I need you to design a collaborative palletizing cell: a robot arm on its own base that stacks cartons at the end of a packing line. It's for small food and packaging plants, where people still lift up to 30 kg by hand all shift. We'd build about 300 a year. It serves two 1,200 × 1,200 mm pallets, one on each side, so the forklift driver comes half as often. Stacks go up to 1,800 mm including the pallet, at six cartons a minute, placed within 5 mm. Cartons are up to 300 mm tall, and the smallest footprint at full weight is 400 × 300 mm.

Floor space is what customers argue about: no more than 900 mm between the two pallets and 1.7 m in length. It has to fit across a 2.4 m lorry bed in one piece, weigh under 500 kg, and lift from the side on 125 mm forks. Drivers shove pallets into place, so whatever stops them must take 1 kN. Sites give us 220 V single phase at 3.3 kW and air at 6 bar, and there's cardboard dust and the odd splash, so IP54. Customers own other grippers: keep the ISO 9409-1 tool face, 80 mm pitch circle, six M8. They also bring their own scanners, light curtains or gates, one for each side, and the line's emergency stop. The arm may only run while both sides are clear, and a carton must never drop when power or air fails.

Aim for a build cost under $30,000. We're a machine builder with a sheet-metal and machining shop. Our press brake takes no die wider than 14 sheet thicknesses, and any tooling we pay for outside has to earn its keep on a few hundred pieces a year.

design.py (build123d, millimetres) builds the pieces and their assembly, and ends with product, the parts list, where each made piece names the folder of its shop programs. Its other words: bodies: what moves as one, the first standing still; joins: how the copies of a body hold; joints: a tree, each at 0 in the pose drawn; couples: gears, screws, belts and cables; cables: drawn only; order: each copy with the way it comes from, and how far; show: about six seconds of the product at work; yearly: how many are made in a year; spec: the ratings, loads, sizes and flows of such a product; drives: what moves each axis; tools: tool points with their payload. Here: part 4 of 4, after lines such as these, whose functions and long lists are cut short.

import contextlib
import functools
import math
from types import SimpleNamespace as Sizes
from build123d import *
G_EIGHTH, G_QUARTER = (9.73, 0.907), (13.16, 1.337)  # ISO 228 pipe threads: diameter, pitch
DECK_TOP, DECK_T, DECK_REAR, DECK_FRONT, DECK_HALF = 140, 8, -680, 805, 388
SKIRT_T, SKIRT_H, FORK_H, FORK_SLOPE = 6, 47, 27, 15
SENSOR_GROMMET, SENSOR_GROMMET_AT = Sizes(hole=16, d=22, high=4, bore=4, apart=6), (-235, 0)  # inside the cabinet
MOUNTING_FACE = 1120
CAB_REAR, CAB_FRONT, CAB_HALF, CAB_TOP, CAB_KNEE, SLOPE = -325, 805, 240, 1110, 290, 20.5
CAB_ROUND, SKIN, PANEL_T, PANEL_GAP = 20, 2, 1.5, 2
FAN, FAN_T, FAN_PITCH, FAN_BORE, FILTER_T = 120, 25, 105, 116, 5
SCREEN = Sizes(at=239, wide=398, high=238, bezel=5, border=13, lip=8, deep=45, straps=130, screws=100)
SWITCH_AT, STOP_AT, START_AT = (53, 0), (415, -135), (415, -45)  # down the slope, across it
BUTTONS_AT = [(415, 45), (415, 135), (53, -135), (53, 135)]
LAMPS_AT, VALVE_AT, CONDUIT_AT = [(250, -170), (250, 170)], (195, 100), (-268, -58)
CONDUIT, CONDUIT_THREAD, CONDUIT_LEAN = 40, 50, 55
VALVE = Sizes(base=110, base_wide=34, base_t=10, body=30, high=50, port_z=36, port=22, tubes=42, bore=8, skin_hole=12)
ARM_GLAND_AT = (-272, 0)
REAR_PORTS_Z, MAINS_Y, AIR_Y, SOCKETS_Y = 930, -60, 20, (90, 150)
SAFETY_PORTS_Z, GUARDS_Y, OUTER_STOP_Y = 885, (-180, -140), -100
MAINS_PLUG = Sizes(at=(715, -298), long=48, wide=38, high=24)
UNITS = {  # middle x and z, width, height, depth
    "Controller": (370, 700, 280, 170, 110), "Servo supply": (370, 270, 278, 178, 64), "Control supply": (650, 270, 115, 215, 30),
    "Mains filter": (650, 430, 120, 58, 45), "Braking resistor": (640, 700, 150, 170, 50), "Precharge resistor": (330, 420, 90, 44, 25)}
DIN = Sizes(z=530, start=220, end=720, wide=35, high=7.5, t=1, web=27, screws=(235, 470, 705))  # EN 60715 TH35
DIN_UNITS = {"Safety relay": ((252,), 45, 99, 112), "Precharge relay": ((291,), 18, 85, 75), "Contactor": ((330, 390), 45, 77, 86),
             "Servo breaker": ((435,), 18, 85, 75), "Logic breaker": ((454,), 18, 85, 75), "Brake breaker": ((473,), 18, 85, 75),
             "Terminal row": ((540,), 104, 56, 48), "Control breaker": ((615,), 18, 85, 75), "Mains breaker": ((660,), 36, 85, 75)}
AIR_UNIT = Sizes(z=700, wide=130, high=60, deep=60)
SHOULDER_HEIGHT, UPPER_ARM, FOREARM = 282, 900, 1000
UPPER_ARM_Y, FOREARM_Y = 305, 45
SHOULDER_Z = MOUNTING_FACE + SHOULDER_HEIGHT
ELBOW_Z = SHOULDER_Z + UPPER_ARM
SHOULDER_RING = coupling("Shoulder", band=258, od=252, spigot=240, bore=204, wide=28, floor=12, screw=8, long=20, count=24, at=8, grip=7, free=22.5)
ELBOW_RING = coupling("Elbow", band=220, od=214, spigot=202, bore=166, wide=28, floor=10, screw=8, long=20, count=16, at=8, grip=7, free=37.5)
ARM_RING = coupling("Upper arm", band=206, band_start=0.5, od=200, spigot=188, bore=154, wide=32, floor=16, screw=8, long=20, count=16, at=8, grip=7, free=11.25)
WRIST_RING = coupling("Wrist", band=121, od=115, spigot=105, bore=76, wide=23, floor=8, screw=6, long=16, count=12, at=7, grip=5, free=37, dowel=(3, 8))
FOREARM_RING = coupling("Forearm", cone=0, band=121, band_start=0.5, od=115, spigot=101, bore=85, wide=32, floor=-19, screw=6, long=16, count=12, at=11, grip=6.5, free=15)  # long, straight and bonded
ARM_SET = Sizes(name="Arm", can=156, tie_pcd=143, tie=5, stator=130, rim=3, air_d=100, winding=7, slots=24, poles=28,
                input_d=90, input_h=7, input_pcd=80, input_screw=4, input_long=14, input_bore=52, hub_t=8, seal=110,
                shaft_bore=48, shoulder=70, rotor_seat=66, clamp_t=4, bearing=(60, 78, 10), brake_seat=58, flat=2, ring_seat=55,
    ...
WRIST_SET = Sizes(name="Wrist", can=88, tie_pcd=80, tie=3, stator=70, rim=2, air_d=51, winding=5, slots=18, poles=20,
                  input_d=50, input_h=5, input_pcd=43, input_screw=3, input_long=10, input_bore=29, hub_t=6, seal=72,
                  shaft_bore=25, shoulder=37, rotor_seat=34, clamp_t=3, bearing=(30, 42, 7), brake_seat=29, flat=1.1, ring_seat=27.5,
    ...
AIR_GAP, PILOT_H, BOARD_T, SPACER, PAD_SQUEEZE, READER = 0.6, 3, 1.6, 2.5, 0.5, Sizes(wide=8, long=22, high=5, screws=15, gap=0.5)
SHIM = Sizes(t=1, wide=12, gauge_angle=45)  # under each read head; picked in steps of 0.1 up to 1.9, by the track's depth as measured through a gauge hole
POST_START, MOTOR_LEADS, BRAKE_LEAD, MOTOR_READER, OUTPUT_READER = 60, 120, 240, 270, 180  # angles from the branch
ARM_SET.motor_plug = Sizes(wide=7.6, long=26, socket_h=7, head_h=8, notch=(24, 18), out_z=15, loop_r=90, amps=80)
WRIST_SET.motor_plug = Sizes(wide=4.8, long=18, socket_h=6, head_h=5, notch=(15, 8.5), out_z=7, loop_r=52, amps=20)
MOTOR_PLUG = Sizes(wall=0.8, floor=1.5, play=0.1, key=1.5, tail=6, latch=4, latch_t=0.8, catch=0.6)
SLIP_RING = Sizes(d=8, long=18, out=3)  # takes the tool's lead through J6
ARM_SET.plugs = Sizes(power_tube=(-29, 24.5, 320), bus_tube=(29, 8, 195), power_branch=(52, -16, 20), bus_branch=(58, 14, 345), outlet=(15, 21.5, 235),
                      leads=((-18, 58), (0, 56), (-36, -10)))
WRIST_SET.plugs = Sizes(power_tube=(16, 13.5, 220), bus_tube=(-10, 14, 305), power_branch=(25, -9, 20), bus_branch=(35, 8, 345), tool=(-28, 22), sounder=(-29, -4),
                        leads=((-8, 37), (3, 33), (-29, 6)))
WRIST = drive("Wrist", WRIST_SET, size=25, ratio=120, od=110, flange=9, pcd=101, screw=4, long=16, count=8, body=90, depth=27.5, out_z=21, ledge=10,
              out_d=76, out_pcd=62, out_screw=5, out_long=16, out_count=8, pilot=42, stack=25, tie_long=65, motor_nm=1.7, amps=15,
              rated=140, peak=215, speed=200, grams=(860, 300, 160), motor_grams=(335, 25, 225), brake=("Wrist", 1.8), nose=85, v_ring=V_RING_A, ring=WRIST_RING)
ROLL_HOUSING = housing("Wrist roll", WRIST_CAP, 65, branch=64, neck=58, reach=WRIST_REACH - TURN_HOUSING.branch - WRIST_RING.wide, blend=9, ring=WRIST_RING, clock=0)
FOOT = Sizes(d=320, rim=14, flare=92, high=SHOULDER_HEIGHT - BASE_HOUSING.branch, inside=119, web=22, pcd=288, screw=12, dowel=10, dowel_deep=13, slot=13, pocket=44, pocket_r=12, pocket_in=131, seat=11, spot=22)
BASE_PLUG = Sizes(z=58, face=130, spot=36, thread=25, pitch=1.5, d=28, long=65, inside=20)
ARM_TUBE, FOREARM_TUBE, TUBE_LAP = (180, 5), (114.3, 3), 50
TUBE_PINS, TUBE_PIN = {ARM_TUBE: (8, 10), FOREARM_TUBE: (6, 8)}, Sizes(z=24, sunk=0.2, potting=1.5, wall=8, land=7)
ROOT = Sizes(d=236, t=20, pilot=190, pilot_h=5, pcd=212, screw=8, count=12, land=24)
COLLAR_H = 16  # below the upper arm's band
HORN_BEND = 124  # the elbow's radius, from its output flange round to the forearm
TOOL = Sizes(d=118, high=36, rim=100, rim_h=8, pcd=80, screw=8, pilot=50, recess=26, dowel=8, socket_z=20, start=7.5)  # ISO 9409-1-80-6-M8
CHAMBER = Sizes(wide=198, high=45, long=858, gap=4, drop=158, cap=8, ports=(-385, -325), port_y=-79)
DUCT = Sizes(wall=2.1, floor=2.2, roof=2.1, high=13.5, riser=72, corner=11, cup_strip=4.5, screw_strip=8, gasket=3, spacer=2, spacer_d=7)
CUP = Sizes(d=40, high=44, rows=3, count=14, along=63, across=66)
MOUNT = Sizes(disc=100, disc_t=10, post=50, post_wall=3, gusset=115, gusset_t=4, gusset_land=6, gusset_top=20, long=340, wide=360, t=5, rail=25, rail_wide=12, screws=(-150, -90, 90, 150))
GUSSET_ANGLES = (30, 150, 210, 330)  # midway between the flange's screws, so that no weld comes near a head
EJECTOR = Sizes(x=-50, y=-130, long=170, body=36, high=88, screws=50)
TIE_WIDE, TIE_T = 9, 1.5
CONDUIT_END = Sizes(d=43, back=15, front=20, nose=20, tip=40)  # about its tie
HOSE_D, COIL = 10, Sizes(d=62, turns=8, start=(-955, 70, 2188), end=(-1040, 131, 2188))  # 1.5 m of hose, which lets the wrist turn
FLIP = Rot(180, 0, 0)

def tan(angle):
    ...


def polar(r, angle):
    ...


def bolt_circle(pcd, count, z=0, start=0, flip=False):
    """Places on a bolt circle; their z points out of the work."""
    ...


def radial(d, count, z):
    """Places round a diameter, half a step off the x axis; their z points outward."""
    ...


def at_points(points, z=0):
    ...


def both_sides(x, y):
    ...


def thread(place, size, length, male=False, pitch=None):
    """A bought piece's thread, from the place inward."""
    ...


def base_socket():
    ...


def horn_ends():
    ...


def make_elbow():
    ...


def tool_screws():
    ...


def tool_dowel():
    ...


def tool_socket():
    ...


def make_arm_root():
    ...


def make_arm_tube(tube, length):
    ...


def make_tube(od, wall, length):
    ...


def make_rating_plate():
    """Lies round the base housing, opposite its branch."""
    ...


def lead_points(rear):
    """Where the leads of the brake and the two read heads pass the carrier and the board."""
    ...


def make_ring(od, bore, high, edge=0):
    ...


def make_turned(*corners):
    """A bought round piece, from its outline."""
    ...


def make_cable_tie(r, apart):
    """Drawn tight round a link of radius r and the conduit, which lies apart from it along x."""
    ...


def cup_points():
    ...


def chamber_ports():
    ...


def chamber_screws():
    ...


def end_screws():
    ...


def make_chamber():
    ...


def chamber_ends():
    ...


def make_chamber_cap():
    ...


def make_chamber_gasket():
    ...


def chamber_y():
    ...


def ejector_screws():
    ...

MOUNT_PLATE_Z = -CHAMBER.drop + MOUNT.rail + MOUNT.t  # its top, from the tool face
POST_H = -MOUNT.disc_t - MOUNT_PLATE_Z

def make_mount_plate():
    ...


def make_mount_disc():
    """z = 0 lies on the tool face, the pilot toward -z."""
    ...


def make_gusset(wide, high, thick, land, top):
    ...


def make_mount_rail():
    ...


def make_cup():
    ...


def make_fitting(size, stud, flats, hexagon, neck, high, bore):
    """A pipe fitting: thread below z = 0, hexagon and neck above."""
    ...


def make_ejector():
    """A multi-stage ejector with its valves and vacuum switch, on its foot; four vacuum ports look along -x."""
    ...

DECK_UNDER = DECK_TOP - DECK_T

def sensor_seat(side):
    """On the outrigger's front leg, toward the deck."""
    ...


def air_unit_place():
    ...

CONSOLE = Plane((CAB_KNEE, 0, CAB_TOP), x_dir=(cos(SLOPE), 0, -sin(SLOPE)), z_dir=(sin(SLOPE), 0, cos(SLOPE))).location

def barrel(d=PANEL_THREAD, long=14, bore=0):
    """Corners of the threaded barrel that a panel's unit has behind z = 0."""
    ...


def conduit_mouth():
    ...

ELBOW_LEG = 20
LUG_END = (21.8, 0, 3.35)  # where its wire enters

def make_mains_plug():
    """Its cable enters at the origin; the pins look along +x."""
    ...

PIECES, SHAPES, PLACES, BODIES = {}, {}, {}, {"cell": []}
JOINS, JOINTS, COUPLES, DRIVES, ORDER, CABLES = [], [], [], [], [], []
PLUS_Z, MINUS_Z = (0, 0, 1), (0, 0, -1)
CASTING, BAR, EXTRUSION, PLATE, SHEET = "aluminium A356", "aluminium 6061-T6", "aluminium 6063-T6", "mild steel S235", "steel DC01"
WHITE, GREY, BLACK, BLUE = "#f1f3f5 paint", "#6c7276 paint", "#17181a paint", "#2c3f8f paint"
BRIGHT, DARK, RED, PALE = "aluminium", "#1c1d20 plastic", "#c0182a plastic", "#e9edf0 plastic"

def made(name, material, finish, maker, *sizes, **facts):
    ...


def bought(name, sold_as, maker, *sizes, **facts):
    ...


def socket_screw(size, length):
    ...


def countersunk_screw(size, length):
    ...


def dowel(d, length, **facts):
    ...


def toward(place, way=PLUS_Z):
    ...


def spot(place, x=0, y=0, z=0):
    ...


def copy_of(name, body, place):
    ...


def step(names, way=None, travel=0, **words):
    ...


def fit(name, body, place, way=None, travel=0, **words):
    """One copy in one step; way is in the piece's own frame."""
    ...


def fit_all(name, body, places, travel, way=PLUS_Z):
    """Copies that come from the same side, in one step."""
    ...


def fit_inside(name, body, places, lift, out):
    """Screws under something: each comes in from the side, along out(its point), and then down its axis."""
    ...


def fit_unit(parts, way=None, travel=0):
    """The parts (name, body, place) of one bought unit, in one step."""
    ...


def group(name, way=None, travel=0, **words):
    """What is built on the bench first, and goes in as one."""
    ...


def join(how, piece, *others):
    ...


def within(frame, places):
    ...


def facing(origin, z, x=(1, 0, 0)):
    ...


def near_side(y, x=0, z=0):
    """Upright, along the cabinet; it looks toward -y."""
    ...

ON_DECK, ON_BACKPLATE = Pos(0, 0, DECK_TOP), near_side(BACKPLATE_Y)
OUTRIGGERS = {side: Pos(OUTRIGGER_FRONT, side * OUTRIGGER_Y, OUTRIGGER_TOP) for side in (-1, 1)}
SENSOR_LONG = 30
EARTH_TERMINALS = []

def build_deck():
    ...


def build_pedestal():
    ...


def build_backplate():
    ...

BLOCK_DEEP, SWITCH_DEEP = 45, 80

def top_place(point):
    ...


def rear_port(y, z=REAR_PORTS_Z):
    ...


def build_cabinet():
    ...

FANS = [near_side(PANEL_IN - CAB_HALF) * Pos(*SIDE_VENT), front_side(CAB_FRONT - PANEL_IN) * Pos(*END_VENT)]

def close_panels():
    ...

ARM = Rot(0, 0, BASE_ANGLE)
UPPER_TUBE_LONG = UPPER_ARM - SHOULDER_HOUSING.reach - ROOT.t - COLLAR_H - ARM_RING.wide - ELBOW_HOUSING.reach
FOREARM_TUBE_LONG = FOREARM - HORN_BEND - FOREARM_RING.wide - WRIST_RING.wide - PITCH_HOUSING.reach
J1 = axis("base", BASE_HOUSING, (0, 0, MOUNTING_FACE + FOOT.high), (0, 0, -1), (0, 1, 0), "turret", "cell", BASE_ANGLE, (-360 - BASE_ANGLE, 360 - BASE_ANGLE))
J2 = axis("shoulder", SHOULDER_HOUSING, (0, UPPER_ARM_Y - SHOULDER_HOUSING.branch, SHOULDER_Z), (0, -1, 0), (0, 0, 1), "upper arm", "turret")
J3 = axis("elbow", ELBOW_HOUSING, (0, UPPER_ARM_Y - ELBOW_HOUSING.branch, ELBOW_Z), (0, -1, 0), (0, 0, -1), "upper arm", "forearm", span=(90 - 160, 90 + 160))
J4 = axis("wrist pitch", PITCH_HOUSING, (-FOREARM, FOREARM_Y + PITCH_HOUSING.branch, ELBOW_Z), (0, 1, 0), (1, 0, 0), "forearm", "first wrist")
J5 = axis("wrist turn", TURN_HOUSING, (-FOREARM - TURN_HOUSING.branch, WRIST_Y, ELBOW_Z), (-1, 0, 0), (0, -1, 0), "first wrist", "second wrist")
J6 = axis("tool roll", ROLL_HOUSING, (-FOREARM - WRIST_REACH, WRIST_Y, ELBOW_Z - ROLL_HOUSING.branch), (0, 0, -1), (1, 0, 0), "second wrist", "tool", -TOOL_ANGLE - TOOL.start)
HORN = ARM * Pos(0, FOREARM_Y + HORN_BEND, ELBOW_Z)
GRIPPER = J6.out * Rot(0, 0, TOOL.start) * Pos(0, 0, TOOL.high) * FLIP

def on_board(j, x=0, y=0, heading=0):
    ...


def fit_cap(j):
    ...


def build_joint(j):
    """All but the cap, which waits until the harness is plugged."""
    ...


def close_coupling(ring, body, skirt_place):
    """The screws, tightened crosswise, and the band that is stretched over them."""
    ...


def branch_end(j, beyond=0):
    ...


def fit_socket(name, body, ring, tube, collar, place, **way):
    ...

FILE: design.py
def pin_tube(tube, length, body, place, *ends):
    """Four dowels through each end of a tube, into its plugs, before the glue sets. A fixture clocks the ends, and beads in the glue centre them."""
    pin = TUBE_PINS[tube]
    for end, z in zip(ends, (TUBE_PIN.z, length - TUBE_PIN.z)):
        for seat in radial(tube[0] - 2 * (pin[1] + TUBE_PIN.sunk), 4, z):
            join("press", end, fit(dowel(*pin, finish=WHITE), body, place * seat, PLUS_Z, 15))


def build_arm():
    with group("base joint", PLUS_Z, 60):
        build_joint(J1)
        join("glue", "Base housing-1", fit(bought("Rating plate", "blank self-adhesive rating plate, black", make_rating_plate, material="aluminium", finish=BLACK), J1.case, J1.frame, (-1, 0, 0), 20))
        p, place = BASE_PLUG, Pos(0, 0, MOUNTING_FACE) * base_socket()
        sold_as = f"keyed hybrid connector M{p.thread}, IP67, 2 poles for 63 A and 5 for signals"
        fit_unit([(bought("Base socket", sold_as, make_turned, *barrel(p.thread, p.inside), (16, 0), (16, 4), (12, 4), (12, 12), (0, 12), material="brass", finish="nickel", grams=90,
                          threads=[thread(Pos(), p.thread, p.inside, True, p.pitch)]), "cell", place),
                  (bought("Base plug", sold_as, make_turned, (0, 12), (17, 12, 1.5), (17, 30, 1.5), (p.d / 2, 30), (p.d / 2, p.long, 4), (0, p.long), material="brass", finish="nickel", grams=130), "cell", place)], PLUS_Z, 40)
    fit_inside(socket_screw(FOOT.screw, 30), "cell", bolt_circle(FOOT.pcd, 6, MOUNTING_FACE + FOOT.seat, 30), 90, lambda p: (p.X, p.Y, 0))
    with group("shoulder joint", toward(J2.frame, MINUS_Z), 60):
        build_joint(J2)
    close_coupling(SHOULDER_RING, "turret", J2.frame)

    root, socket = branch_end(J2), branch_end(J3, ARM_RING.wide) * FLIP
    with group("upper arm tube", PLUS_Z, 60):
        flange, start = fit(made("Upper arm root", BAR, WHITE, make_arm_root), "upper arm", root), root * Pos(0, 0, ROOT.t)
        upper = fit(made("Upper arm tube", BAR, WHITE, make_arm_tube, ARM_TUBE, UPPER_TUBE_LONG), "upper arm", start, PLUS_Z, 60)
        end = fit_socket("Upper arm socket", "upper arm", ARM_RING, ARM_TUBE, COLLAR_H, socket, way=PLUS_Z, travel=60)
        join("glue", upper, flange, end)
        pin_tube(ARM_TUBE, UPPER_TUBE_LONG, "upper arm", start, flange, end)
    fit_inside(socket_screw(ROOT.screw, 25), "upper arm", within(root, bolt_circle(ROOT.pcd, ROOT.count, ROOT.t - ROOT.screw - 0.5, 15)), 60, lambda p: p - root.position)
    with group("elbow joint", PLUS_Z, 60):
        build_joint(J3)
    close_coupling(ARM_RING, "upper arm", socket)

    bend = fit(made("Elbow bend", CASTING, WHITE, make_elbow), "forearm", HORN, (0, -1, 0), 60)
    close_coupling(ELBOW_RING, "forearm", J3.frame)
    inner, outer = HORN * horn_ends()[1][0] * Pos(0, 0, FOREARM_RING.wide) * FLIP, branch_end(J4, WRIST_RING.wide) * FLIP
    with group("forearm tube", toward(outer), 70):
        socket = fit_socket("Forearm elbow socket", "forearm", FOREARM_RING, FOREARM_TUBE, 0, inner)
        fore = fit(made("Forearm tube", BAR, WHITE, make_arm_tube, FOREARM_TUBE, FOREARM_TUBE_LONG), "forearm", inner * FLIP, PLUS_Z, 60)
        end = fit_socket("Forearm wrist socket", "forearm", WRIST_RING, FOREARM_TUBE, 0, outer, way=PLUS_Z, travel=60)
        join("glue", fore, socket, end)
        pin_tube(FOREARM_TUBE, FOREARM_TUBE_LONG, "forearm", inner * FLIP, socket, end)
    join("glue", bend, socket)  # the long bonded spigot carries the forearm's moment, and the screws secure it
    close_coupling(FOREARM_RING, "forearm", inner)
    for j, skirt_place in ((J4, outer), (J5, J4.frame), (J6, J5.frame)):
        with group(f"{j.name} joint", toward(skirt_place), 40):
            build_joint(j)
        close_coupling(WRIST_RING, j.case, skirt_place)
    for j in (J1, J2, J3, J4, J5, J6):
        fit_cap(j)
    socket = bought("Tool socket", "keyed socket M8, 8 poles, with its angled plug", make_turned, *barrel(8, 22), (6, 0), (6, PLUG_LONG, 1), (0, PLUG_LONG),
                    material="plastic", finish=DARK, grams=12, threads=[thread(Pos(), 8, 22, True, 1)])
    fit(socket, "tool", J6.out * tool_socket(), PLUS_Z, 40)
    plug = bought("Flange plug", f"rubber plug for a {TOOL.pilot} mm bore", make_ring, TOOL.pilot + 0.6, 0, 5, 0.5, material="rubber", finish="black rubber")
    join("press", "Tool flange-1", fit(plug, "tool", J6.out * Pos(0, 0, TOOL.high - 6), PLUS_Z, 30))


PLUG_LONG, FITTING_H = 14, 22
ON_MOUNT = GRIPPER * Pos(0, 0, MOUNT_PLATE_Z)
CHAMBERS = [GRIPPER * Pos(0, y, -CHAMBER.drop) for y in chamber_y()]
ON_EJECTOR = ON_MOUNT * Pos(EJECTOR.x, EJECTOR.y)


def build_chamber(place):
    fit(made("Vacuum chamber", EXTRUSION, BRIGHT, make_chamber), "tool", place)
    for end in within(place, chamber_ends()):
        fit(made("Chamber gasket", "foam", "black rubber", make_chamber_gasket), "tool", end, PLUS_Z, 20)
        lid = end * Pos(0, 0, DUCT.spacer)
        spacer = bought("Gasket spacer", f"spacer sleeve for M4, {DUCT.spacer} long", make_ring, DUCT.spacer_d, 4.3, DUCT.spacer, material="brass", finish="nickel")
        fit_all(spacer, "tool", within(lid, at_points(end_screws())), 20)
        fit(made("Chamber cap", BAR, BLUE, make_chamber_cap), "tool", lid, PLUS_Z, 20)
        fit_all(countersunk_screw(4, 20), "tool", within(lid, at_points(end_screws(), CHAMBER.cap)), 30)
    sold_as = f"carton cup {CUP.d} mm with bellows and self-closing G1/8 stem, 42 N"
    stem = bought("Cup fitting", sold_as, make_fitting, G_EIGHTH[0], 7.5, 14, 5, 8, 12, 4, material="aluminium", finish="nickel", grams=12, threads=[thread(Pos(), G_EIGHTH[0], 7.5, True, G_EIGHTH[1])])
    cup = bought("Suction cup", sold_as, make_cup, material="silicone", finish="#1668d8 rubber", grams=10)
    fit_unit([part for p in within(place, at_points(cup_points(), -CHAMBER.high)) for part in ((stem, "tool", p * FLIP), (cup, "tool", p))], PLUS_Z, 30)
    port = bought("Push-in fitting", "push-in fitting G1/4 for 10 mm tube", make_fitting, G_QUARTER[0], 8, 17, 10, 16, FITTING_H, 8, material="brass", finish="nickel", grams=20,
                  threads=[thread(Pos(), G_QUARTER[0], 8, True, G_QUARTER[1])])
    fit_all(port, "tool", within(place, at_points(chamber_ports())), 30)


def build_gripper():
    join("press", "Tool flange-1", fit(dowel(TOOL.dowel, 16), "tool", J6.out * tool_dowel() * Pos(0, 0, -8), PLUS_Z, 30))
    on_flange = J6.out * Pos(0, 0, TOOL.high)
    with group("gripper mount", MINUS_Z, 40):
        plate = fit(made("Gripper plate", "aluminium 5052-H32", BRIGHT, make_mount_plate), "tool", ON_MOUNT)
        post = fit(made("Gripper post", BAR, BRIGHT, make_tube, MOUNT.post, MOUNT.post_wall, POST_H), "tool", ON_MOUNT, PLUS_Z, 30)
        disc = fit(made("Gripper disc", BAR, BRIGHT, make_mount_disc), "tool", on_flange, MINUS_Z, 30)
        join("weld", post, plate, disc)
        gusset = made("Gripper gusset", "aluminium 5052-H32", BRIGHT, make_gusset, MOUNT.gusset, POST_H, MOUNT.gusset_t, MOUNT.gusset_land, MOUNT.gusset_top)
        for angle in GUSSET_ANGLES:
            join("weld", fit(gusset, "tool", ON_MOUNT * Rot(0, 0, angle) * near_side(MOUNT.gusset_t / 2, MOUNT.post / 2), (1, 0, 0), 240), post, plate, disc)
    fit_all(socket_screw(TOOL.screw, 20), "tool", within(J6.out * Pos(0, 0, MOUNT.disc_t), tool_screws()), POST_H + 30)
    for k, place in enumerate(CHAMBERS, 1):
        with group(f"chamber {k}", MINUS_Z, 60):
            build_chamber(place)
            fit_all(made("Gripper rail", EXTRUSION, BRIGHT, make_mount_rail), "tool", within(place, at_points(both_sides(0, CUP.across))), 40)
        for side in (-1, 1):
            screws = within(place, at_points([(x, y) for x, y in chamber_screws() if x * side > 0], MOUNT.rail + MOUNT.t))
            step([copy_of(socket_screw(5, 40), "tool", p) for p in screws], path=[(0, 0, 45), toward(place, (400 * side, 0, 0))])
    sold_as = "multi-stage vacuum ejector, 400 l/min, with normally open suction valve, non-return valve, blow-off valve and vacuum switch, 12 V 2 W"
    ejector = bought("Ejector", sold_as, make_ejector, material="plastic", finish=PALE, grams=560)
    fit(ejector, "tool", ON_EJECTOR, PLUS_Z, 30)
    fit_all(socket_screw(5, 10), "tool", within(ON_MOUNT, at_points(ejector_screws(), 5)), 20)


def on_upper_arm(z, angle):
    return ARM * Pos(0, UPPER_ARM_Y, z) * Rot(0, 0, angle)


def on_forearm(x, angle):
    return ARM * facing((x, FOREARM_Y, ELBOW_Z), (-1, 0, 0), MINUS_Z) * Rot(0, 0, angle)


# The conduit's ties: name, link, what they lie on, its radius, and their place; the conduit runs along the place's z, off to its +x side
TIES = [("Upper arm tie", "upper arm", "Upper arm tube-1", ARM_TUBE[0] / 2, on_upper_arm(1700, -55)),
        ("Upper arm tie", "upper arm", "Upper arm tube-1", ARM_TUBE[0] / 2, on_upper_arm(1880, -39)),
        ("Forearm tie", "forearm", "Forearm tube-1", FOREARM_TUBE[0] / 2, on_forearm(-248, 30)),
        ("Forearm tie", "forearm", "Forearm tube-1", FOREARM_TUBE[0] / 2, on_forearm(-885, 0))]
TIE_APART = CONDUIT_END.d / 2
ON_CONDUIT_END = TIES[-1][-1] * Pos(TIES[-1][-2] + TIE_APART, 0, 0)

def tie_conduit():
    e = CONDUIT_END
    corners = [(CONDUIT / 2, -e.back), (e.d / 2, -e.back), (e.d / 2, e.front, 3), (e.nose / 2, e.front), (e.nose / 2, e.tip, 2), (HOSE_D / 2, e.tip), (HOSE_D / 2, e.front - 8), (CONDUIT / 2, e.front - 8)]
    end = bought("Conduit end", f"sealing end fitting for {CONDUIT} mm conduit, with a push-in union for {HOSE_D} mm tube", make_turned, *corners, material="PA6", finish=DARK, grams=45)
    end = fit(end, "forearm", ON_CONDUIT_END, (1, 0, 0), 40)
    for name, body, under, r, place in TIES:
        tie = bought(name, f"strap {TIE_WIDE} mm wide, with a ratchet head", make_cable_tie, r, r + TIE_APART, material="PA6", finish=PALE, flexible=True)
        tie = fit(tie, body, place, in_place="tied")
        join("tie", under, tie)
    join("tie", end, tie)


# ---------------------------------------------------------------- Cables and hoses

MAINS_D, POWER, BUS, SIGNAL, EARTH, AIR = 14, "#d4671c rubber", "#2f8f4e rubber", "#8b8f94 rubber", "#b7c92f rubber", "#eef2f4 plastic"
TWIN_D, TWIN = 1.2, ((-0.7, "#c0182a rubber"), (0.7, "black rubber"))  # two leads side by side


def cable(d, finish, *corners):
    """Straight runs between corners (body, point), bent to a little over three diameters."""
    points = [Vector(p) for _, p in corners]
    ways = [(b - a).normalized() for a, b in zip(points, points[1:])]
    through = [[corners[0][0], points[0], ways[0]]]
    for (body, _), point, into, out in zip(corners[1:], points[1:], ways, ways[1:]):
        back = max(3.2 * d * tan(into.get_angle(out) / 2), d)
        through += [[body, point - into * back, into], [body, point + out * back, out]]
    CABLES.append({"d": d, "finish": finish, "through": through + [[corners[-1][0], points[-1], ways[-1]]]})


def hose(d, finish, first, last, *spots):
    """A free curve through spots (body, point), which leaves along first and arrives along last."""
    points = [Vector(p) for _, p in spots]
    ways = [Vector(first), *((b - a).normalized() + (c - b).normalized() for a, b, c in zip(points, points[1:], points[2:])), Vector(last)]
    CABLES.append({"d": d, "finish": finish, "through": [[body, point, way.normalized()] for (body, _), point, way in zip(spots, points, ways)]})


def in_bundle(k, gauge, turn=1):
    """Where the plus lead (0), the minus lead (1) and the bus cable (2) lie in their bundle."""
    return [turn * part * gauge.power_d for part in ((0.6, 0.5), (0.6, -0.5), (-0.55, 0))[k]]


def at_plug(j, plug, k, gauge):
    return j.case, spot(on_board(j, *plug), 0, (1, -1, 0)[k] * gauge.plus_lead, gauge.mouth_z)


def loop_level(j):
    return j.h.drive.board - BOARD_T - j.h.drive.rear.loop_z


# Beyond its guide the bundle lies in a loose coil round the joint's axis, so that a metre or more of it takes a full turn: turns, radius and level at each change of lead.
# The forearm gives J3 that length.
SLACK_COILS = {"base": [(0, 70, 48), (2, 70, 76)], "shoulder": [(0, 70, 38), (2.25, 70, 70)],
               "wrist pitch": [(0, 36, 24), (1, 36, 33), (1.5, 44, 37), (3.25, 44, 54)], "wrist turn": [(0, 36, 23), (1, 36, 32), (3, 20, 32), (4.5, 20, 45)]}
SLACK_RISE = 6  # on the way out from the axis to the coil


def slack_coil(j, x, y):
    """Corners from the axis outward, and one to each eighth of a turn, for the lead that lies at x and y in its bundle."""
    marks = SLACK_COILS[j.name]
    _, r, z = marks[0]
    corners = [(x, y, z + x - SLACK_RISE), (-r - 1.5 * y, y, z + x)]
    for (t0, r0, z0), (t1, r1, z1) in zip(marks, marks[1:]):
        steps = round(8 * (t1 - t0))
        corners += [(*polar(r0 + (r1 - r0) * k / steps + y, 180 + 360 * t0 + 45 * k), z0 + (z1 - z0) * k / steps + x) for k in range(1, steps + 1)]
    return corners


def by_tube(j, k, gauge):
    """From the board's inner plug through the grip on the carrier and the guide in the tube's front."""
    plugs, (x, y) = j.h.drive.rear.plugs, in_bundle(k, gauge)
    plug = plugs.bus_tube if k == 2 else plugs.outlet if j is J3 else plugs.power_tube
    beyond = [(x, y, j.h.drive.ring.floor)] if j is J3 else slack_coil(j, x, y)
    return [at_plug(j, plug, k, gauge), (j.case, spot(j.frame, x, y, loop_level(j))), *((j.output, spot(j.frame, *p)) for p in beyond)]


def by_branch(j, k, short=0):
    """From the board's outer plug through the carrier's clip, to so far short of the branch's middle."""
    h, rear = j.h, j.h.drive.rear
    x, y = in_bundle(k, rear, -1)
    plug = rear.plugs.bus_branch if k == 2 else rear.plugs.power_branch
    return [at_plug(j, plug, k, rear), *((j.case, spot(j.frame, rear.way + x, y, z)) for z in (loop_level(j), x - h.branch - short))]


def terminal(name, k=0, copy=0):
    """A point on the front of a unit of the backplate."""
    if name in UNITS:
        x, z, wide, high, deep = UNITS[name]
        return spot(ON_BACKPLATE, x + (k - 2.5) * wide / 7, z + 8 - high / 2, deep - 4)
    spots, wide, high, deep = DIN_UNITS[name]
    return spot(ON_BACKPLATE, spots[copy] + (k // 2 - 1) * wide / 3.5, DIN.z + (-1) ** k * 0.42 * high, DIN.high - 3 + 0.7 * deep)


def lead(d, finish, start, lane, *rest):
    """A cable in the cabinet: forward from a terminal to its lane, then by the other points."""
    cable(d, finish, *[("cell", p) for p in (start, (start.X, lane, start.Z), *rest)])


def link(d, finish, start, lane, end):
    lead(d, finish, start, lane, (end.X, lane, end.Z), end)


def behind(place, deep, run=60):
    return spot(place, z=-deep - run), spot(place, z=-deep)


def wire_arm():
    socket, gland, supply = Pos(0, 0, MOUNTING_FACE) * base_socket(), top_place(ARM_GLAND_AT), terminal("Terminal row", 0)
    outside = [spot(socket, z=BASE_PLUG.long), spot(gland, z=socket.position.Z - CAB_TOP), spot(gland, z=-150)]
    cable(MAINS_D, "black rubber", *[("cell", p) for p in (*outside, (-170, -160, 960), (160, -160, 960), (supply.X, -160, supply.Z), supply)])
    for k, (finish, key) in enumerate(((POWER, "power_d"), ("black rubber", "power_d"), (BUS, "bus_d"))):
        thick, thin, (x, y) = getattr(ARM_SET, key), getattr(WRIST_SET, key), in_bundle(k, ARM_SET)
        in_foot = [spot(socket, y, x, -BASE_PLUG.inside), spot(socket, y, x, -BASE_PLUG.inside - 25)]
        cable(thick, finish, *[("cell", p) for p in in_foot], *by_tube(J1, k, ARM_SET)[::-1])
        cable(thick, finish, *by_branch(J1, k, 30), *by_tube(J2, k, ARM_SET)[::-1])
        cable(thick, finish, *by_branch(J2, k), ("upper arm", spot(ARM, y, UPPER_ARM_Y + 30 + x, SHOULDER_Z + UPPER_ARM / 2)), *by_branch(J3, k)[::-1])
        bend = [("forearm", spot(HORN, x, y, 5 * (k - 1))) for x, y in ((0, -40), (-80, 10 - HORN_BEND))]
        cable(thin, finish, *by_tube(J3, k, WRIST_SET), *bend, *by_branch(J4, k, -20)[::-1])
        cable(thin, finish, *by_tube(J4, k, WRIST_SET), *by_branch(J5, k, 45)[::-1])
        cable(thin, finish, *by_tube(J5, k, WRIST_SET), *by_branch(J6, k, 30)[::-1])
    plugs, socket = WRIST_SET.plugs, J6.out * tool_socket()
    over_board = [spot(on_board(J6), *p) for p in ((*plugs.tool, 4), (*plugs.tool, 25), (0, 0, 25))]
    slip_ring = WRIST.carrier_end - SLIP_RING.out
    cable(WRIST_SET.bus_d, SIGNAL, *[(J6.case, p) for p in (*over_board, spot(J6.frame, z=slip_ring))])
    cable(WRIST_SET.bus_d, SIGNAL, *[("tool", p) for p in (spot(J6.out, z=slip_ring + SLIP_RING.long), spot(J6.out, z=TOOL.socket_z), spot(socket, z=-22))])
    for apart, finish in TWIN:
        corners = [(*plugs.sounder, 4), (*plugs.sounder, 35), (0, 0, 45), (0, 0, WRIST.board - BOARD_T - ROLL_HOUSING.top - 14)]
        cable(TWIN_D, finish, *[(J6.case, spot(on_board(J6, 0, apart), *p)) for p in corners])
    for j in (J1, J2, J3, J4, J5, J6):
        d, rear = j.h.drive, j.h.drive.rear
        p = rear.motor_plug
        out, into = d.shield_end - p.out_z, d.board - BOARD_T - p.socket_h - p.head_h / 2
        corners = [(rear.lead_r, d.stack_end - rear.winding), (rear.lead_r, out), (p.loop_r, out), (p.loop_r, into), (rear.lead_r + p.wide / 2 + MOTOR_PLUG.tail, into)]
        for k in (-1, 0, 1):
            cable(rear.lead_d, POWER, *[(j.case, spot(j.frame * Rot(0, 0, MOTOR_LEADS), r, k * rear.lead_pitch, z)) for r, z in corners])
        over = d.board - BOARD_T - 9
        for (x, y), z, (u, v) in zip(lead_points(rear), (d.shield_end - rear.brake_h, d.plate + SHIM.t, d.plate + SHIM.t), rear.plugs.leads):
            for apart, finish in TWIN:
                beside = Pos(Vector(-y, x).normalized() * apart)
                cable(TWIN_D, finish, *[(j.case, spot(j.frame * beside, *p)) for p in ((x, y, z), (x, y, over), (u, -v, over), (u, -v, over + 5))])


ON_MAINS_PLUG = Pos(*MAINS_PLUG.at, DECK_TOP + MAINS_PLUG.high / 2)


def wire_cabinet():
    plug = bought("Mains plug", "earthed mains plug 250 V 16 A", make_mains_plug, material="plastic", finish=DARK, grams=50)
    join("rests", fit(plug, "cell", ON_MAINS_PLUG, PLUS_Z, 40), "Deck-1")
    switch, gland = CONSOLE * Pos(*SWITCH_AT), rear_port(MAINS_Y)
    deck = [(x, y, DECK_TOP + MAINS_D / 2 + 0.5) for x, y in ((-434, -123), (-335, -261), (-196, -345), (-40, -359), (206, -323), (488, -311), (640, -299))]
    hanging = [spot(gland, z=24), spot(gland, 0, -80, 90), (-415, 20, 500), (-425, 70, 260), (-440, 20, DECK_TOP + 22), (-446, -50, DECK_TOP + MAINS_D / 2 + 1)]
    hose(MAINS_D, "black rubber", (-1, 0, 0), (1, 0, 0), *[("cell", p) for p in [*hanging, *deck, ON_MAINS_PLUG.position]])
    inlet = terminal("Terminal row", 4)
    cable(MAINS_D, "black rubber", *[("cell", p) for p in (spot(gland, z=24), spot(gland, z=-90), (-120, -185, REAR_PORTS_Z), (180, -185, REAR_PORTS_Z), (inlet.X, -185, inlet.Z), inlet)])
    lead(8, "black rubber", terminal("Terminal row", 2), -105, *behind(switch * Pos(-12, 0), SWITCH_DEEP + SKIN, 140))
    lead(8, "black rubber", terminal("Mains breaker", 2), -90, *behind(switch * Pos(14, 0), SWITCH_DEEP + SKIN, 170))
    link(8, "black rubber", terminal("Mains breaker", 3), -60, terminal("Mains filter", 4))
    link(8, "black rubber", terminal("Mains filter", 1), -60, terminal("Servo supply", 5))
    link(6, "black rubber", terminal("Mains filter", 2), -30, terminal("Control supply", 0))
    link(11, POWER, terminal("Servo supply", 1), -60, terminal("Servo breaker", 3))
    link(11, POWER, terminal("Servo breaker", 2), -70, terminal("Contactor", 3))
    link(11, POWER, terminal("Contactor", 2), -45, terminal("Contactor", 3, 1))
    link(11, POWER, terminal("Contactor", 2, 1), -85, terminal("Terminal row", 0))
    link(4, POWER, terminal("Contactor", 2), -12, terminal("Precharge relay", 2))
    link(4, POWER, terminal("Precharge relay", 5), -12, terminal("Precharge resistor", 0))
    link(4, POWER, terminal("Precharge resistor", 5), -30, terminal("Contactor", 2, 1))
    link(8, POWER, terminal("Contactor", 4, 1), -75, terminal("Braking resistor", 1))
    for k, name in enumerate(("Logic breaker", "Brake breaker")):
        link(4, POWER, terminal("Servo supply", 2 + k), -50, terminal(name, 3))
    link(4, POWER, terminal("Logic breaker", 2), -20, terminal("Terminal row", 0))
    link(4, POWER, terminal("Brake breaker", 2), -25, terminal("Contactor", 0))
    link(4, POWER, terminal("Contactor", 4), -15, terminal("Contactor", 0, 1))
    link(4, POWER, terminal("Contactor", 5, 1), -20, terminal("Terminal row", 1))
    release = CONSOLE * Pos(*BUTTONS_AT[1]) * Pos(0, 10)
    lead(5, POWER, terminal("Brake breaker", 2), -35, (spot(release, z=-80).X, -35, 835), *behind(release, BLOCK_DEEP + SKIN, 30))
    link(5, BUS, terminal("Controller", 0), -55, terminal("Terminal row", 2))
    link(6, SIGNAL, terminal("Control supply", 4), -80, terminal("Control breaker", 3))
    link(6, SIGNAL, terminal("Control breaker", 2), -45, terminal("Terminal row", 5))
    link(6, SIGNAL, terminal("Terminal row", 0), -45, terminal("Controller", 5))
    link(4, SIGNAL, terminal("Safety relay", 2), -45, terminal("Controller", 1))
    for copy in (0, 1):
        link(4, SIGNAL, terminal("Safety relay", 1 + 4 * copy), -30 - 8 * copy, terminal("Contactor", 1, copy))
    link(4, SIGNAL, terminal("Safety relay", 3), -45, terminal("Precharge relay", 1))
    link(4, SIGNAL, terminal("Terminal row", 5), -95, terminal("Safety relay", 3))
    lead(5, SIGNAL, terminal("Safety relay", 4), -125, *behind(CONSOLE * Pos(*STOP_AT), BLOCK_DEEP + SKIN))
    for k, y in enumerate((*GUARDS_Y, OUTER_STOP_Y)):
        lane = 7 * k - 200
        lead(6, SIGNAL, terminal("Safety relay", 2 * (k // 2)), lane, (-150, lane, 820), *behind(rear_port(y, SAFETY_PORTS_Z), 14))
    lead(7, SIGNAL, terminal("Controller", 4), -100, (520, -100, 860), *behind(CONSOLE * Pos(SCREEN.at, -40), SCREEN.deep, 50))
    for k, point in enumerate([START_AT, *BUTTONS_AT]):
        place = CONSOLE * Pos(*point)
        lead(4, SIGNAL, terminal("Controller", 2 + k % 2), -50 - 5 * k, (spot(place, z=-80).X, -50 - 5 * k, 835), *behind(place, BLOCK_DEEP + SKIN, 30))
    for k, point in enumerate(LAMPS_AT):
        lead(4, SIGNAL, terminal("Controller", 1), -110 - 5 * k, (point[0], -110 - 5 * k, 850), *behind(top_place(point), 14))
    for k, y in enumerate(SOCKETS_Y):
        lead(5, SIGNAL, terminal("Controller", 0), -125 - 6 * k, (-200, -125 - 6 * k, 860), *behind(rear_port(y), 14))
    for fan, via in zip(FANS, ((330, -130, 760), (735, -130, 380))):
        for k, (apart, finish) in enumerate(TWIN):
            lead(TWIN_D, finish, terminal("Terminal row", 1 + 2 * k), -130, Vector(via) + Vector(0, 0, apart), *behind(fan * Pos(0, apart), FILTER_T + FAN_T - 1, 25))
    air_unit = air_unit_place()
    lead(4, SIGNAL, terminal("Controller", 1), -140, (-220, -140, 660), *behind(air_unit * Pos(45, -22, AIR_UNIT.deep - 4) * FLIP, 0))
    for side in (-1, 1):
        eye, (x, y) = OUTRIGGERS[side] * sensor_seat(side), SENSOR_GROMMET_AT
        tail, close, under, y = spot(eye, z=-SENSOR_LONG - 14), DECK_UNDER - 14, DECK_UNDER - SKIRT_H - 12, y + side * SENSOR_GROMMET.apart / 2
        lead(4, SIGNAL, terminal("Terminal row", 1), -150 + 3 * side, (x, -150 + 3 * side, 400), (x, y, 250), (x, y, close), (-430, y, close), (-500, y + 40 * side, under),
             (tail.X, side * 300, under), (tail.X, tail.Y, under), tail, spot(eye, z=-SENSOR_LONG))
    for k, place in enumerate(EARTH_TERMINALS):
        off, lane = spot(place, 70, 0, 50), -140 - 4 * k
        lead(4, EARTH, terminal("Terminal row", 3), lane, (off.X, lane, off.Z), off, spot(place, 70, 0, LUG_END[2]), spot(place, *LUG_END))
    outlet, inlet = [top_place(VALVE_AT) * Pos(x, y, VALVE.port_z - ELBOW_LEG + 15) for x, y in both_sides(0, VALVE.tubes)]
    cable(HOSE_D, AIR, *[("cell", p) for p in (*behind(rear_port(AIR_Y), 14, 70)[::-1], (-150, 150, 1000), (VALVE_AT[0] - 80, 150, 1000), *behind(inlet, 0, 140))])
    cable(HOSE_D, AIR, *[("cell", p) for p in (*behind(outlet, 0, 185)[::-1], (150, -125, 930), (-230, -125, 800), *behind(air_unit * Pos(-28, -22, AIR_UNIT.deep - 4) * FLIP, 0, 75))])


# The conduit's way round the turret, up the upper arm, under the elbow and along the forearm
CONDUIT_WAY = [[(-375, -85, 1200), (-450, -85, 1275), (-474, -78, 1360), (-432, -62, 1436), (-332, -38, 1476), (-215, 12, 1490), (-120, 105, 1530), (-20, 172, 1605)],
               [(92, 225, 1795)],
               [(90, 228, 1985), (102, 186, 2074), (78, 121, 2150), (22, 56, 2197), (-63, 4, 2223), (-165, -1, 2233)],
               [(-378, 6, 2222), (-480, 10, 2206), (-622, 18, 2203), (-770, 32, 2217)]]


def coil_spots():
    """The coiled hose as it rests under the forearm's end, a spot to each quarter turn."""
    start, end = spot(ARM, *COIL.start), spot(ARM, *COIL.end)
    along, steps = Plane(start, x_dir=PLUS_Z, z_dir=end - start).location, 4 * COIL.turns
    return [spot(along, *polar(COIL.d / 2, 90 * k), (end - start).length * k / steps) for k in range(1, steps + 2)]


def lay_hoses():
    mouth, onward = top_place(CONDUIT_AT) * conduit_mouth(), toward(ON_CONDUIT_END)
    route = [("cell", spot(mouth))]
    for way, loose, (_, body, _, r, place) in zip(CONDUIT_WAY, ("turret", "upper arm", "upper arm", "forearm"), TIES):
        route += [(loose if p[2] < ELBOW_Z - 120 else body, spot(ARM, *p)) for p in way] + [(body, spot(place, r + TIE_APART))]
    hose(CONDUIT, "black rubber", toward(mouth), onward, *route)
    outlet, inlet = air_unit_place() * Pos(9, -22, AIR_UNIT.deep - 4) * FLIP, ON_EJECTOR * Pos(EJECTOR.long / 2, 0, EJECTOR.high - EJECTOR.body / 2)
    cable(HOSE_D, AIR, *[("cell", p) for p in (*behind(outlet, 0, 95)[::-1], *behind(top_place(CONDUIT_AT), 0, 150))])
    conduit, air = CABLES[-2:]
    air["through"] += [*conduit["through"], ["forearm", spot(ON_CONDUIT_END, z=CONDUIT_END.front), onward]]  # one hose, from the air unit through the conduit to its end
    coil = [spot(ON_CONDUIT_END, z=CONDUIT_END.tip), *coil_spots()]
    hose(HOSE_D, "black rubber", onward, toward(inlet, (-1, 0, 0)), *[("forearm", p) for p in coil], ("tool", spot(inlet)))
    ports = [place * p for place in CHAMBERS for p in at_points(chamber_ports(), FITTING_H)]
    for port, (y, z) in zip(ports, ((-9, 9), (-9, -9), (9, 9), (9, -9))):
        start = spot(ON_EJECTOR, -EJECTOR.long / 2, y, EJECTOR.high - EJECTOR.body / 2 + z)
        crest = start * 0.6 + spot(port) * 0.4 + Vector(0, 0, 55)
        hose(HOSE_D, AIR, toward(GRIPPER, (-1, 0, 0.3)), MINUS_Z, *[("tool", p) for p in (start, crest, start * 0.1 + spot(port, z=60) * 0.9, spot(port))])
    plug = J6.out * tool_socket() * Pos(-6, 0, PLUG_LONG - 5)
    loop = [spot(GRIPPER, *p) for p in ((72, 5, -18), (55, -45, -30), (15, -72, -15), (-22, -78, 8), (-50, -105, -5))]
    hose(4, "black rubber", MINUS_Z, MINUS_Z, *[("tool", p) for p in (spot(plug), *loop, spot(ON_EJECTOR, 0, 0, EJECTOR.high))])


build_deck()
build_pedestal()
build_backplate()
build_cabinet()
build_arm()
build_gripper()
tie_conduit()
close_panels()
wire_arm()
wire_cabinet()
lay_hoses()


def copies(name):
    shape = SHAPES[name]()
    return [place * shape for place in PLACES[name]]


if __name__ == "__main__":
    assembly = Compound(children=[
        *copies("Deck"),  # Deck
        *copies("Side skirt"),  # Side skirt
        *copies("End skirt"),  # End skirt
        *copies("Outrigger tube"),  # Outrigger tube
        *copies("Fork rail"),  # Fork rail
        *copies("Cross tube"),  # Cross tube
        *copies("Large foot boss"),  # Large foot boss
        *copies("Small foot boss"),  # Small foot boss
        *copies("Deck beam"),  # Deck beam
        *copies("Outrigger"),  # Outrigger
        *copies("Outrigger end"),  # Outrigger end
        *copies("Foot M20"),  # Foot M20
        *copies("Foot dish M20"),  # Foot dish M20
        *copies("Foot pad M20"),  # Foot pad M20
        *copies("Jam nut M20"),  # Jam nut M20
        *copies("Foot M12"),  # Foot M12
        *copies("Foot dish M12"),  # Foot dish M12
        *copies("Foot pad M12"),  # Foot pad M12
        *copies("Jam nut M12"),  # Jam nut M12
        *copies("Near pallet rail"),  # Near pallet rail
        *copies("Socket screw M12x30"),  # Socket screw M12x30
        *copies("Lock nut M12"),  # Lock nut M12
        *copies("Pallet sensor"),  # Pallet sensor
        *copies("Panel nut M18"),  # Panel nut M18
        *copies("Outrigger cover"),  # Outrigger cover
        *copies("Button screw M5x8"),  # Button screw M5x8
        *copies("Far pallet rail"),  # Far pallet rail
        *copies("Deck grommet"),  # Deck grommet
        *copies("Sensor grommet"),  # Sensor grommet
        *copies("Earth terminal"),  # Earth terminal
        *copies("Socket screw M5x10"),  # Socket screw M5x10
        *copies("Pedestal sole plate"),  # Pedestal sole plate
        *copies("Pedestal column"),  # Pedestal column
        *copies("Pedestal top plate"),  # Pedestal top plate
        *copies("Pedestal gusset"),  # Pedestal gusset
        *copies("Socket screw M10x30"),  # Socket screw M10x30
        *copies("Dowel 10x24"),  # Dowel 10x24
        *copies("Air unit"),  # Air unit
        *copies("Socket screw M5x8"),  # Socket screw M5x8
        *copies("Backplate"),  # Backplate
        *copies("Stay bush"),  # Stay bush
        *copies("Stay sleeve"),  # Stay sleeve
        *copies("Controller"),  # Controller
        *copies("Servo supply"),  # Servo supply
        *copies("Control supply"),  # Control supply
        *copies("Mains filter"),  # Mains filter
        *copies("Braking resistor"),  # Braking resistor
        *copies("Precharge resistor"),  # Precharge resistor
        *copies("DIN rail"),  # DIN rail
        *copies("Button screw M5x6"),  # Button screw M5x6
        *copies("Safety relay"),  # Safety relay
        *copies("Precharge relay"),  # Precharge relay
        *copies("Contactor"),  # Contactor
        *copies("Servo breaker"),  # Servo breaker
        *copies("Logic breaker"),  # Logic breaker
        *copies("Brake breaker"),  # Brake breaker
        *copies("Terminal row"),  # Terminal row
        *copies("Control breaker"),  # Control breaker
        *copies("Mains breaker"),  # Mains breaker
        *copies("Socket screw M8x16"),  # Socket screw M8x16
        *copies("Socket screw M6x20"),  # Socket screw M6x20
        *copies("Sole seal"),  # Sole seal
        *copies("Sole spacer"),  # Sole spacer
        *copies("Cabinet sole"),  # Cabinet sole
        *copies("Front frame"),  # Front frame
        *copies("End rebate"),  # End rebate
        *copies("Rear frame"),  # Rear frame
        *copies("Top skin"),  # Top skin
        *copies("Near side frame"),  # Near side frame
        *copies("Side rebate"),  # Side rebate
        *copies("Far side frame"),  # Far side frame
        *copies("Rear corner"),  # Rear corner
        *copies("Knee corner"),  # Knee corner
        *copies("Front corner"),  # Front corner
        *copies("Stud M5x10"),  # Stud M5x10
        *copies("Lock nut M5"),  # Lock nut M5
        *copies("Pedestal seal"),  # Pedestal seal
        *copies("Screen"),  # Screen
        *copies("Screen bed"),  # Screen bed
        *copies("Screen glass"),  # Screen glass
        *copies("Screen clamp"),  # Screen clamp
        *copies("Socket screw M5x12"),  # Socket screw M5x12
        *copies("Main switch plate"),  # Main switch plate
        *copies("Main switch knob"),  # Main switch knob
        *copies("Main switch block"),  # Main switch block
        *copies("Stop collar"),  # Stop collar
        *copies("Stop head"),  # Stop head
        *copies("Stop contact block"),  # Stop contact block
        *copies("Red button bezel"),  # Red button bezel
        *copies("Red button cap"),  # Red button cap
        *copies("Button contact block"),  # Button contact block
        *copies("Button bezel"),  # Button bezel
        *copies("Button cap"),  # Button cap
        *copies("Lamp base"),  # Lamp base
        *copies("Lamp dome"),  # Lamp dome
        *copies("Panel nut M22"),  # Panel nut M22
        *copies("Air valve"),  # Air valve
        *copies("Push-in elbow"),  # Push-in elbow
        *copies("Conduit elbow"),  # Conduit elbow
        *copies("Panel nut M50"),  # Panel nut M50
        *copies("Arm cable gland"),  # Arm cable gland
        *copies("Mains gland"),  # Mains gland
        *copies("Air coupling"),  # Air coupling
        *copies("Sensor socket"),  # Sensor socket
        *copies("Guard socket"),  # Guard socket
        *copies("Stop socket"),  # Stop socket
        *copies("Base housing"),  # Base housing
        *copies("Dowel 6x20"),  # Dowel 6x20
        *copies("Shoulder reducer housing"),  # Shoulder reducer housing
        *copies("Shoulder reducer output"),  # Shoulder reducer output
        *copies("Shoulder wave generator"),  # Shoulder wave generator
        *copies("Shoulder rotor shaft"),  # Shoulder rotor shaft
        *copies("Socket screw M4x14"),  # Socket screw M4x14
        *copies("Shoulder motor housing"),  # Shoulder motor housing
        *copies("Arm shaft seal"),  # Arm shaft seal
        *copies("Dowel 4x14"),  # Dowel 4x14
        *copies("Shoulder stator"),  # Shoulder stator
        *copies("Shoulder winding"),  # Shoulder winding
        *copies("Shoulder rotor"),  # Shoulder rotor
        *copies("Arm clamp ring"),  # Arm clamp ring
        *copies("Arm end shield"),  # Arm end shield
        *copies("Arm wave spring"),  # Arm wave spring
        *copies("Arm bearing outer ring"),  # Arm bearing outer ring
        *copies("Arm bearing inner ring"),  # Arm bearing inner ring
        *copies("Socket screw M5x110"),  # Socket screw M5x110
        *copies("Arm lead sleeve"),  # Arm lead sleeve
        *copies("Arm brake"),  # Arm brake
        *copies("Arm brake disc"),  # Arm brake disc
        *copies("Socket screw M5x30"),  # Socket screw M5x30
        *copies("Arm motor encoder ring"),  # Arm motor encoder ring
        *copies("Set screw M3x6"),  # Set screw M3x6
        *copies("Socket screw M8x35"),  # Socket screw M8x35
        *copies("Shoulder V-ring"),  # Shoulder V-ring
        *copies("Arm foot"),  # Arm foot
        *copies("Dowel 8x20"),  # Dowel 8x20
        *copies("Shoulder wire tube"),  # Shoulder wire tube
        *copies("Arm wire guide"),  # Arm wire guide
        *copies("Socket screw M10x35"),  # Socket screw M10x35
        *copies("Arm output encoder ring"),  # Arm output encoder ring
        *copies("Arm ring nut"),  # Arm ring nut
        *copies("Arm encoder carrier"),  # Arm encoder carrier
        *copies("Arm tube bearing outer ring"),  # Arm tube bearing outer ring
        *copies("Arm tube bearing inner ring"),  # Arm tube bearing inner ring
        *copies("Read head shim"),  # Read head shim
        *copies("Read head"),  # Read head
        *copies("Button screw M3x12"),  # Button screw M3x12
        *copies("Cable clip"),  # Cable clip
        *copies("Button screw M4x8"),  # Button screw M4x8
        *copies("Socket screw M4x20"),  # Socket screw M4x20
        *copies("Cable grip 28x11"),  # Cable grip 28x11
        *copies("Arm gap pad"),  # Arm gap pad
        *copies("Arm board spacer"),  # Arm board spacer
        *copies("Arm driver board"),  # Arm driver board
        *copies("Arm motor socket"),  # Arm motor socket
        *copies("Standoff M4x40 stud 12"),  # Standoff M4x40 stud 12
        *copies("Arm motor plug"),  # Arm motor plug
        *copies("Shoulder cap gasket"),  # Shoulder cap gasket
        *copies("Rating plate"),  # Rating plate
        *copies("Base socket"),  # Base socket
        *copies("Base plug"),  # Base plug
        *copies("Shoulder housing"),  # Shoulder housing
        *copies("Shoulder output flange"),  # Shoulder output flange
        *copies("Dowel 5x12"),  # Dowel 5x12
        *copies("Socket screw M10x25"),  # Socket screw M10x25
        *copies("Standoff M4x15 stud 12"),  # Standoff M4x15 stud 12
        *copies("Countersunk screw M8x20"),  # Countersunk screw M8x20
        *copies("Shoulder band"),  # Shoulder band
        *copies("Upper arm root"),  # Upper arm root
        *copies("Upper arm tube"),  # Upper arm tube
        *copies("Upper arm socket"),  # Upper arm socket
        *copies("Dowel 8x10"),  # Dowel 8x10
        *copies("Socket screw M8x25"),  # Socket screw M8x25
        *copies("Elbow housing"),  # Elbow housing
        *copies("Elbow reducer housing"),  # Elbow reducer housing
        *copies("Elbow reducer output"),  # Elbow reducer output
        *copies("Elbow wave generator"),  # Elbow wave generator
        *copies("Elbow rotor shaft"),  # Elbow rotor shaft
        *copies("Elbow motor housing"),  # Elbow motor housing
        *copies("Elbow stator"),  # Elbow stator
        *copies("Elbow winding"),  # Elbow winding
        *copies("Elbow rotor"),  # Elbow rotor
        *copies("Socket screw M5x85"),  # Socket screw M5x85
        *copies("Elbow brake"),  # Elbow brake
        *copies("Elbow brake disc"),  # Elbow brake disc
        *copies("Socket screw M6x30"),  # Socket screw M6x30
        *copies("Elbow V-ring"),  # Elbow V-ring
        *copies("Elbow output flange"),  # Elbow output flange
        *copies("Elbow wire tube"),  # Elbow wire tube
        *copies("Socket screw M8x20"),  # Socket screw M8x20
        *copies("Cable grip 28x7.5"),  # Cable grip 28x7.5
        *copies("Elbow cap gasket"),  # Elbow cap gasket
        *copies("Upper arm band"),  # Upper arm band
        *copies("Elbow bend"),  # Elbow bend
        *copies("Elbow band"),  # Elbow band
        *copies("Forearm elbow socket"),  # Forearm elbow socket
        *copies("Forearm tube"),  # Forearm tube
        *copies("Forearm wrist socket"),  # Forearm wrist socket
        *copies("Dowel 3x8"),  # Dowel 3x8
        *copies("Dowel 6x8"),  # Dowel 6x8
        *copies("Countersunk screw M6x16"),  # Countersunk screw M6x16
        *copies("Forearm band"),  # Forearm band
        *copies("Wrist pitch housing"),  # Wrist pitch housing
        *copies("Dowel 4x10"),  # Dowel 4x10
        *copies("Wrist reducer housing"),  # Wrist reducer housing
        *copies("Wrist reducer output"),  # Wrist reducer output
        *copies("Wrist wave generator"),  # Wrist wave generator
        *copies("Wrist rotor shaft"),  # Wrist rotor shaft
        *copies("Socket screw M3x10"),  # Socket screw M3x10
        *copies("Wrist motor housing"),  # Wrist motor housing
        *copies("Wrist shaft seal"),  # Wrist shaft seal
        *copies("Dowel 3x10"),  # Dowel 3x10
        *copies("Wrist stator"),  # Wrist stator
        *copies("Wrist winding"),  # Wrist winding
        *copies("Wrist rotor"),  # Wrist rotor
        *copies("Wrist clamp ring"),  # Wrist clamp ring
        *copies("Wrist end shield"),  # Wrist end shield
        *copies("Wrist wave spring"),  # Wrist wave spring
        *copies("Wrist bearing outer ring"),  # Wrist bearing outer ring
        *copies("Wrist bearing inner ring"),  # Wrist bearing inner ring
        *copies("Socket screw M3x65"),  # Socket screw M3x65
        *copies("Wrist lead sleeve"),  # Wrist lead sleeve
        *copies("Wrist brake"),  # Wrist brake
        *copies("Wrist brake disc"),  # Wrist brake disc
        *copies("Socket screw M3x25"),  # Socket screw M3x25
        *copies("Wrist motor encoder ring"),  # Wrist motor encoder ring
        *copies("Socket screw M4x16"),  # Socket screw M4x16
        *copies("Wrist V-ring"),  # Wrist V-ring
        *copies("Wrist output flange"),  # Wrist output flange
        *copies("Wrist wire tube"),  # Wrist wire tube
        *copies("Wrist wire guide"),  # Wrist wire guide
        *copies("Socket screw M5x16"),  # Socket screw M5x16
        *copies("Wrist output encoder ring"),  # Wrist output encoder ring
        *copies("Wrist ring nut"),  # Wrist ring nut
        *copies("Wrist encoder carrier"),  # Wrist encoder carrier
        *copies("Wrist tube bearing outer ring"),  # Wrist tube bearing outer ring
        *copies("Wrist tube bearing inner ring"),  # Wrist tube bearing inner ring
        *copies("Button screw M3x10"),  # Button screw M3x10
        *copies("Wrist cable clip"),  # Wrist cable clip
        *copies("Button screw M3x6"),  # Button screw M3x6
        *copies("Socket screw M3x16"),  # Socket screw M3x16
        *copies("Cable grip 12x7.5"),  # Cable grip 12x7.5
        *copies("Wrist gap pad"),  # Wrist gap pad
        *copies("Wrist board spacer"),  # Wrist board spacer
        *copies("Wrist driver board"),  # Wrist driver board
        *copies("Wrist motor socket"),  # Wrist motor socket
        *copies("Standoff M3x65 stud 10"),  # Standoff M3x65 stud 10
        *copies("Wrist motor plug"),  # Wrist motor plug
        *copies("Wrist cap gasket"),  # Wrist cap gasket
        *copies("Wrist band"),  # Wrist band
        *copies("Wrist turn housing"),  # Wrist turn housing
        *copies("Standoff M3x15 stud 10"),  # Standoff M3x15 stud 10
        *copies("Wrist roll housing"),  # Wrist roll housing
        *copies("Tool flange"),  # Tool flange
        *copies("Cable grip 14x4.5"),  # Cable grip 14x4.5
        *copies("Cable grip 12x8"),  # Cable grip 12x8
        *copies("Slip ring"),  # Slip ring
        *copies("Shoulder cap"),  # Shoulder cap
        *copies("Button screw M4x10"),  # Button screw M4x10
        *copies("Elbow cap"),  # Elbow cap
        *copies("Wrist cap"),  # Wrist cap
        *copies("Button screw M3x8"),  # Button screw M3x8
        *copies("Sounder cap"),  # Sounder cap
        *copies("Sounder"),  # Sounder
        *copies("Tool socket"),  # Tool socket
        *copies("Flange plug"),  # Flange plug
        *copies("Dowel 8x16"),  # Dowel 8x16
        *copies("Gripper plate"),  # Gripper plate
        *copies("Gripper post"),  # Gripper post
        *copies("Gripper disc"),  # Gripper disc
        *copies("Gripper gusset"),  # Gripper gusset
        *copies("Vacuum chamber"),  # Vacuum chamber
        *copies("Chamber gasket"),  # Chamber gasket
        *copies("Gasket spacer"),  # Gasket spacer
        *copies("Chamber cap"),  # Chamber cap
        *copies("Countersunk screw M4x20"),  # Countersunk screw M4x20
        *copies("Cup fitting"),  # Cup fitting
        *copies("Suction cup"),  # Suction cup
        *copies("Push-in fitting"),  # Push-in fitting
        *copies("Gripper rail"),  # Gripper rail
        *copies("Socket screw M5x40"),  # Socket screw M5x40
        *copies("Ejector"),  # Ejector

        *copies("Conduit end"),  # Conduit end
        *copies("Upper arm tie"),  # Upper arm tie
        *copies("Forearm tie"),  # Forearm tie
        *copies("Rivet nut"),  # Rivet nut
        *copies("Side panel seal"),  # Side panel seal
        *copies("Near side panel"),  # Near side panel
        *copies("Stud M4x40"),  # Stud M4x40
        *copies("Fan filter"),  # Fan filter
        *copies("Fan"),  # Fan
        *copies("Lock nut M4"),  # Lock nut M4
        *copies("Blanking plug"),  # Blanking plug
        *copies("Panel screw"),  # Panel screw
        *copies("Far side panel"),  # Far side panel
        *copies("End panel seal"),  # End panel seal
        *copies("Front panel"),  # Front panel
        *copies("Rear panel"),  # Rear panel
        *copies("Mains plug"),  # Mains plug
    ])


def pose(base, shoulder, elbow, roll, turn=0):
    """The wrist's pitch keeps the cups level."""
    return {"base": base, "shoulder": shoulder, "elbow": elbow, "wrist pitch": -shoulder - elbow, "wrist turn": turn, "tool roll": roll}


product = {
    "name": "Collaborative palletizing cell",
    "yearly": 300,
    "pieces": PIECES,
    "bodies": BODIES,
    "joins": JOINS,  # screws of the arm and the gripper go in with thread locker, pipe threads with sealant
    # The ranges are the joints' own. The controller keeps the arm clear of cabinet and gripper, and within the conduit's slack; the coiled hose serves the wrist's pitch.
    # With a carton, it keeps the tool's axis within 1704 mm of the base axis
    "joints": JOINTS,
    "couples": COUPLES,
    # Torque and speed are each axis's own limits, and don't come together. Base and shoulder hold their peak to 35 degrees a second (2500 W from the supply), and lift their
    # rated torque at 60; the elbow holds its peak to 55. Above that the boards weaken the field, and only a lightly loaded axis reaches the listed speed.
    # The controller caps the 48 V supply at 2600 W, for the mains' sake, and keeps the drives' mean under the 1900 W of breaker C40.
    "drives": DRIVES,
    "tools": [{"on": "Tool flange-1", "at": spot(GRIPPER), "payload_kg": 30}],  # the carton, besides the gripper, with the tool plumb; it hangs from the cups and not at the flange
    # Mains, 220 V 15 A: cable, rear gland, terminal row, main switch, breaker C16, filter, both supplies.
    # Earth: from the terminal row by a lead each to deck, shell and four panels, and by its rail to the backplate. Thick cables have several cores.
    # 48 V, 62.5 A, from the servo supply, goes to the arm as three rails: terminal row, arm cable, base connector, and then from board to board.
    #   Drive: breaker C40, two contactors in series, an orange and a black 6 mm2 lead. It feeds only the bridges; the braking resistor hangs on it and takes 4100 W at 54 V.
    #     J3's board feeds the wrist through a 20 A fuse and 2.5 mm2 leads.
    #   Safe: breaker C3, the auxiliary contacts of both contactors, a core of the green cable. It feeds the brakes, each by a 1 A fuse, and enables the gate drivers.
    #   Logic: breaker C2, a core of the green cable; never switched. It feeds controllers, encoders, sounder and ejector.
    #   Precharge: at each enable the safety relay closes the first contactor without load, and the precharge relay puts 10 ohm across the second. The boards' 3.7 mF fill with
    #     4.8 A at most; after 0.3 s, eight time constants, the second contactor closes. The mirror contacts of all three are in the safety relay's feedback loop.
    # 24 V, 14.6 A: control supply, breaker C6, terminal row; controller, screen, safety relay, lamps, air unit and pallet sensors by grey cables, two fans by red and black leads.
    # Motors J1 to J6: each on the three-phase bridge of its own driver board, by three orange leads and one keyed, latching plug; 80, 80, 40 and 3 x 15 A peak.
    # Brakes: each on its board's brake switch by a red and a black lead; the springs close them when the safe rail falls, which no motor can feed.
    # The green cable also holds the fieldbus from the controller to all boards; a switch on the last one ends it with 120 ohm.
    # Stop button: two channels to the safety relay. The controller stops the arm at once, and after 0.5 s the relay drops both contactors, and with them the drive and safe rails.
    # Safeguards: the arm has no safe limit of force or speed, so it runs only while both guard sockets report a clear field. Each takes the two channels of a scanner, light curtain or gate
    #   on one pallet's side, and leads them to the safety relay; a breach stops the arm as the stop button does. The stop socket joins the line's emergency stop, in and out.
    # The far button beside the start button, while it is held, feeds the safe rail alone: with the drives dead, the brake that is chosen on the screen lifts, and the shorted motor damps the axis.
    # Push buttons and pallet sensors: inputs of the controller.
    # Sounder, and the ejector's two valves and vacuum switch: outputs and an input of the last board, the ejector's through a slip ring in J6 and the tool socket.
    #   Without current the ejector sucks, so neither a stop nor a power cut lets the carton go while there is air. Without air its non-return valve only delays the fall.
    # Air, 6 bar: rear coupling, shut-off valve, air unit, hose in the conduit, coiled hose, ejector. Vacuum: four tubes to the chambers' ducts, 4.2 l in all, and the cups.
    "cables": CABLES,
    "order": ORDER,
    "show": [
        {"move": pose(0, -42, -14, 0), "seconds": 1},
        {"move": pose(40, -15, 0, 90, 12), "seconds": 0.8},
        {"move": pose(110, -48, -38, 180), "seconds": 1.2},
        {"move": pose(0, -10, 0, 0, -12), "seconds": 1.2},
        {"move": pose(-75, -45, -25, -180), "seconds": 1.2},
        {"move": pose(0, 0, 0, 0), "seconds": 1}],
    # It stands free, but must not work so: each large foot is screwed to two flush M10 anchors, set in the floor from a template. A hard stop at full reach pulls
    # a stem with 0.8 kN at most, and each of its anchors with half of that. Anchors and their screws belong to the site and aren't drawn
    "spec": {"grams": 360000, "volts": 220, "watts": 3300, "ip": 54,
             "mates": [["Tool flange-1", f"PCD {TOOL.pcd}"]],
             "flows": [{"of": "air", "bar": -0.6, "bore": 4, "in": spot(place, *cup_points()[-1], -CHAMBER.high), "out": spot(place, *chamber_ports()[0], 10)} for place in CHAMBERS]},
}
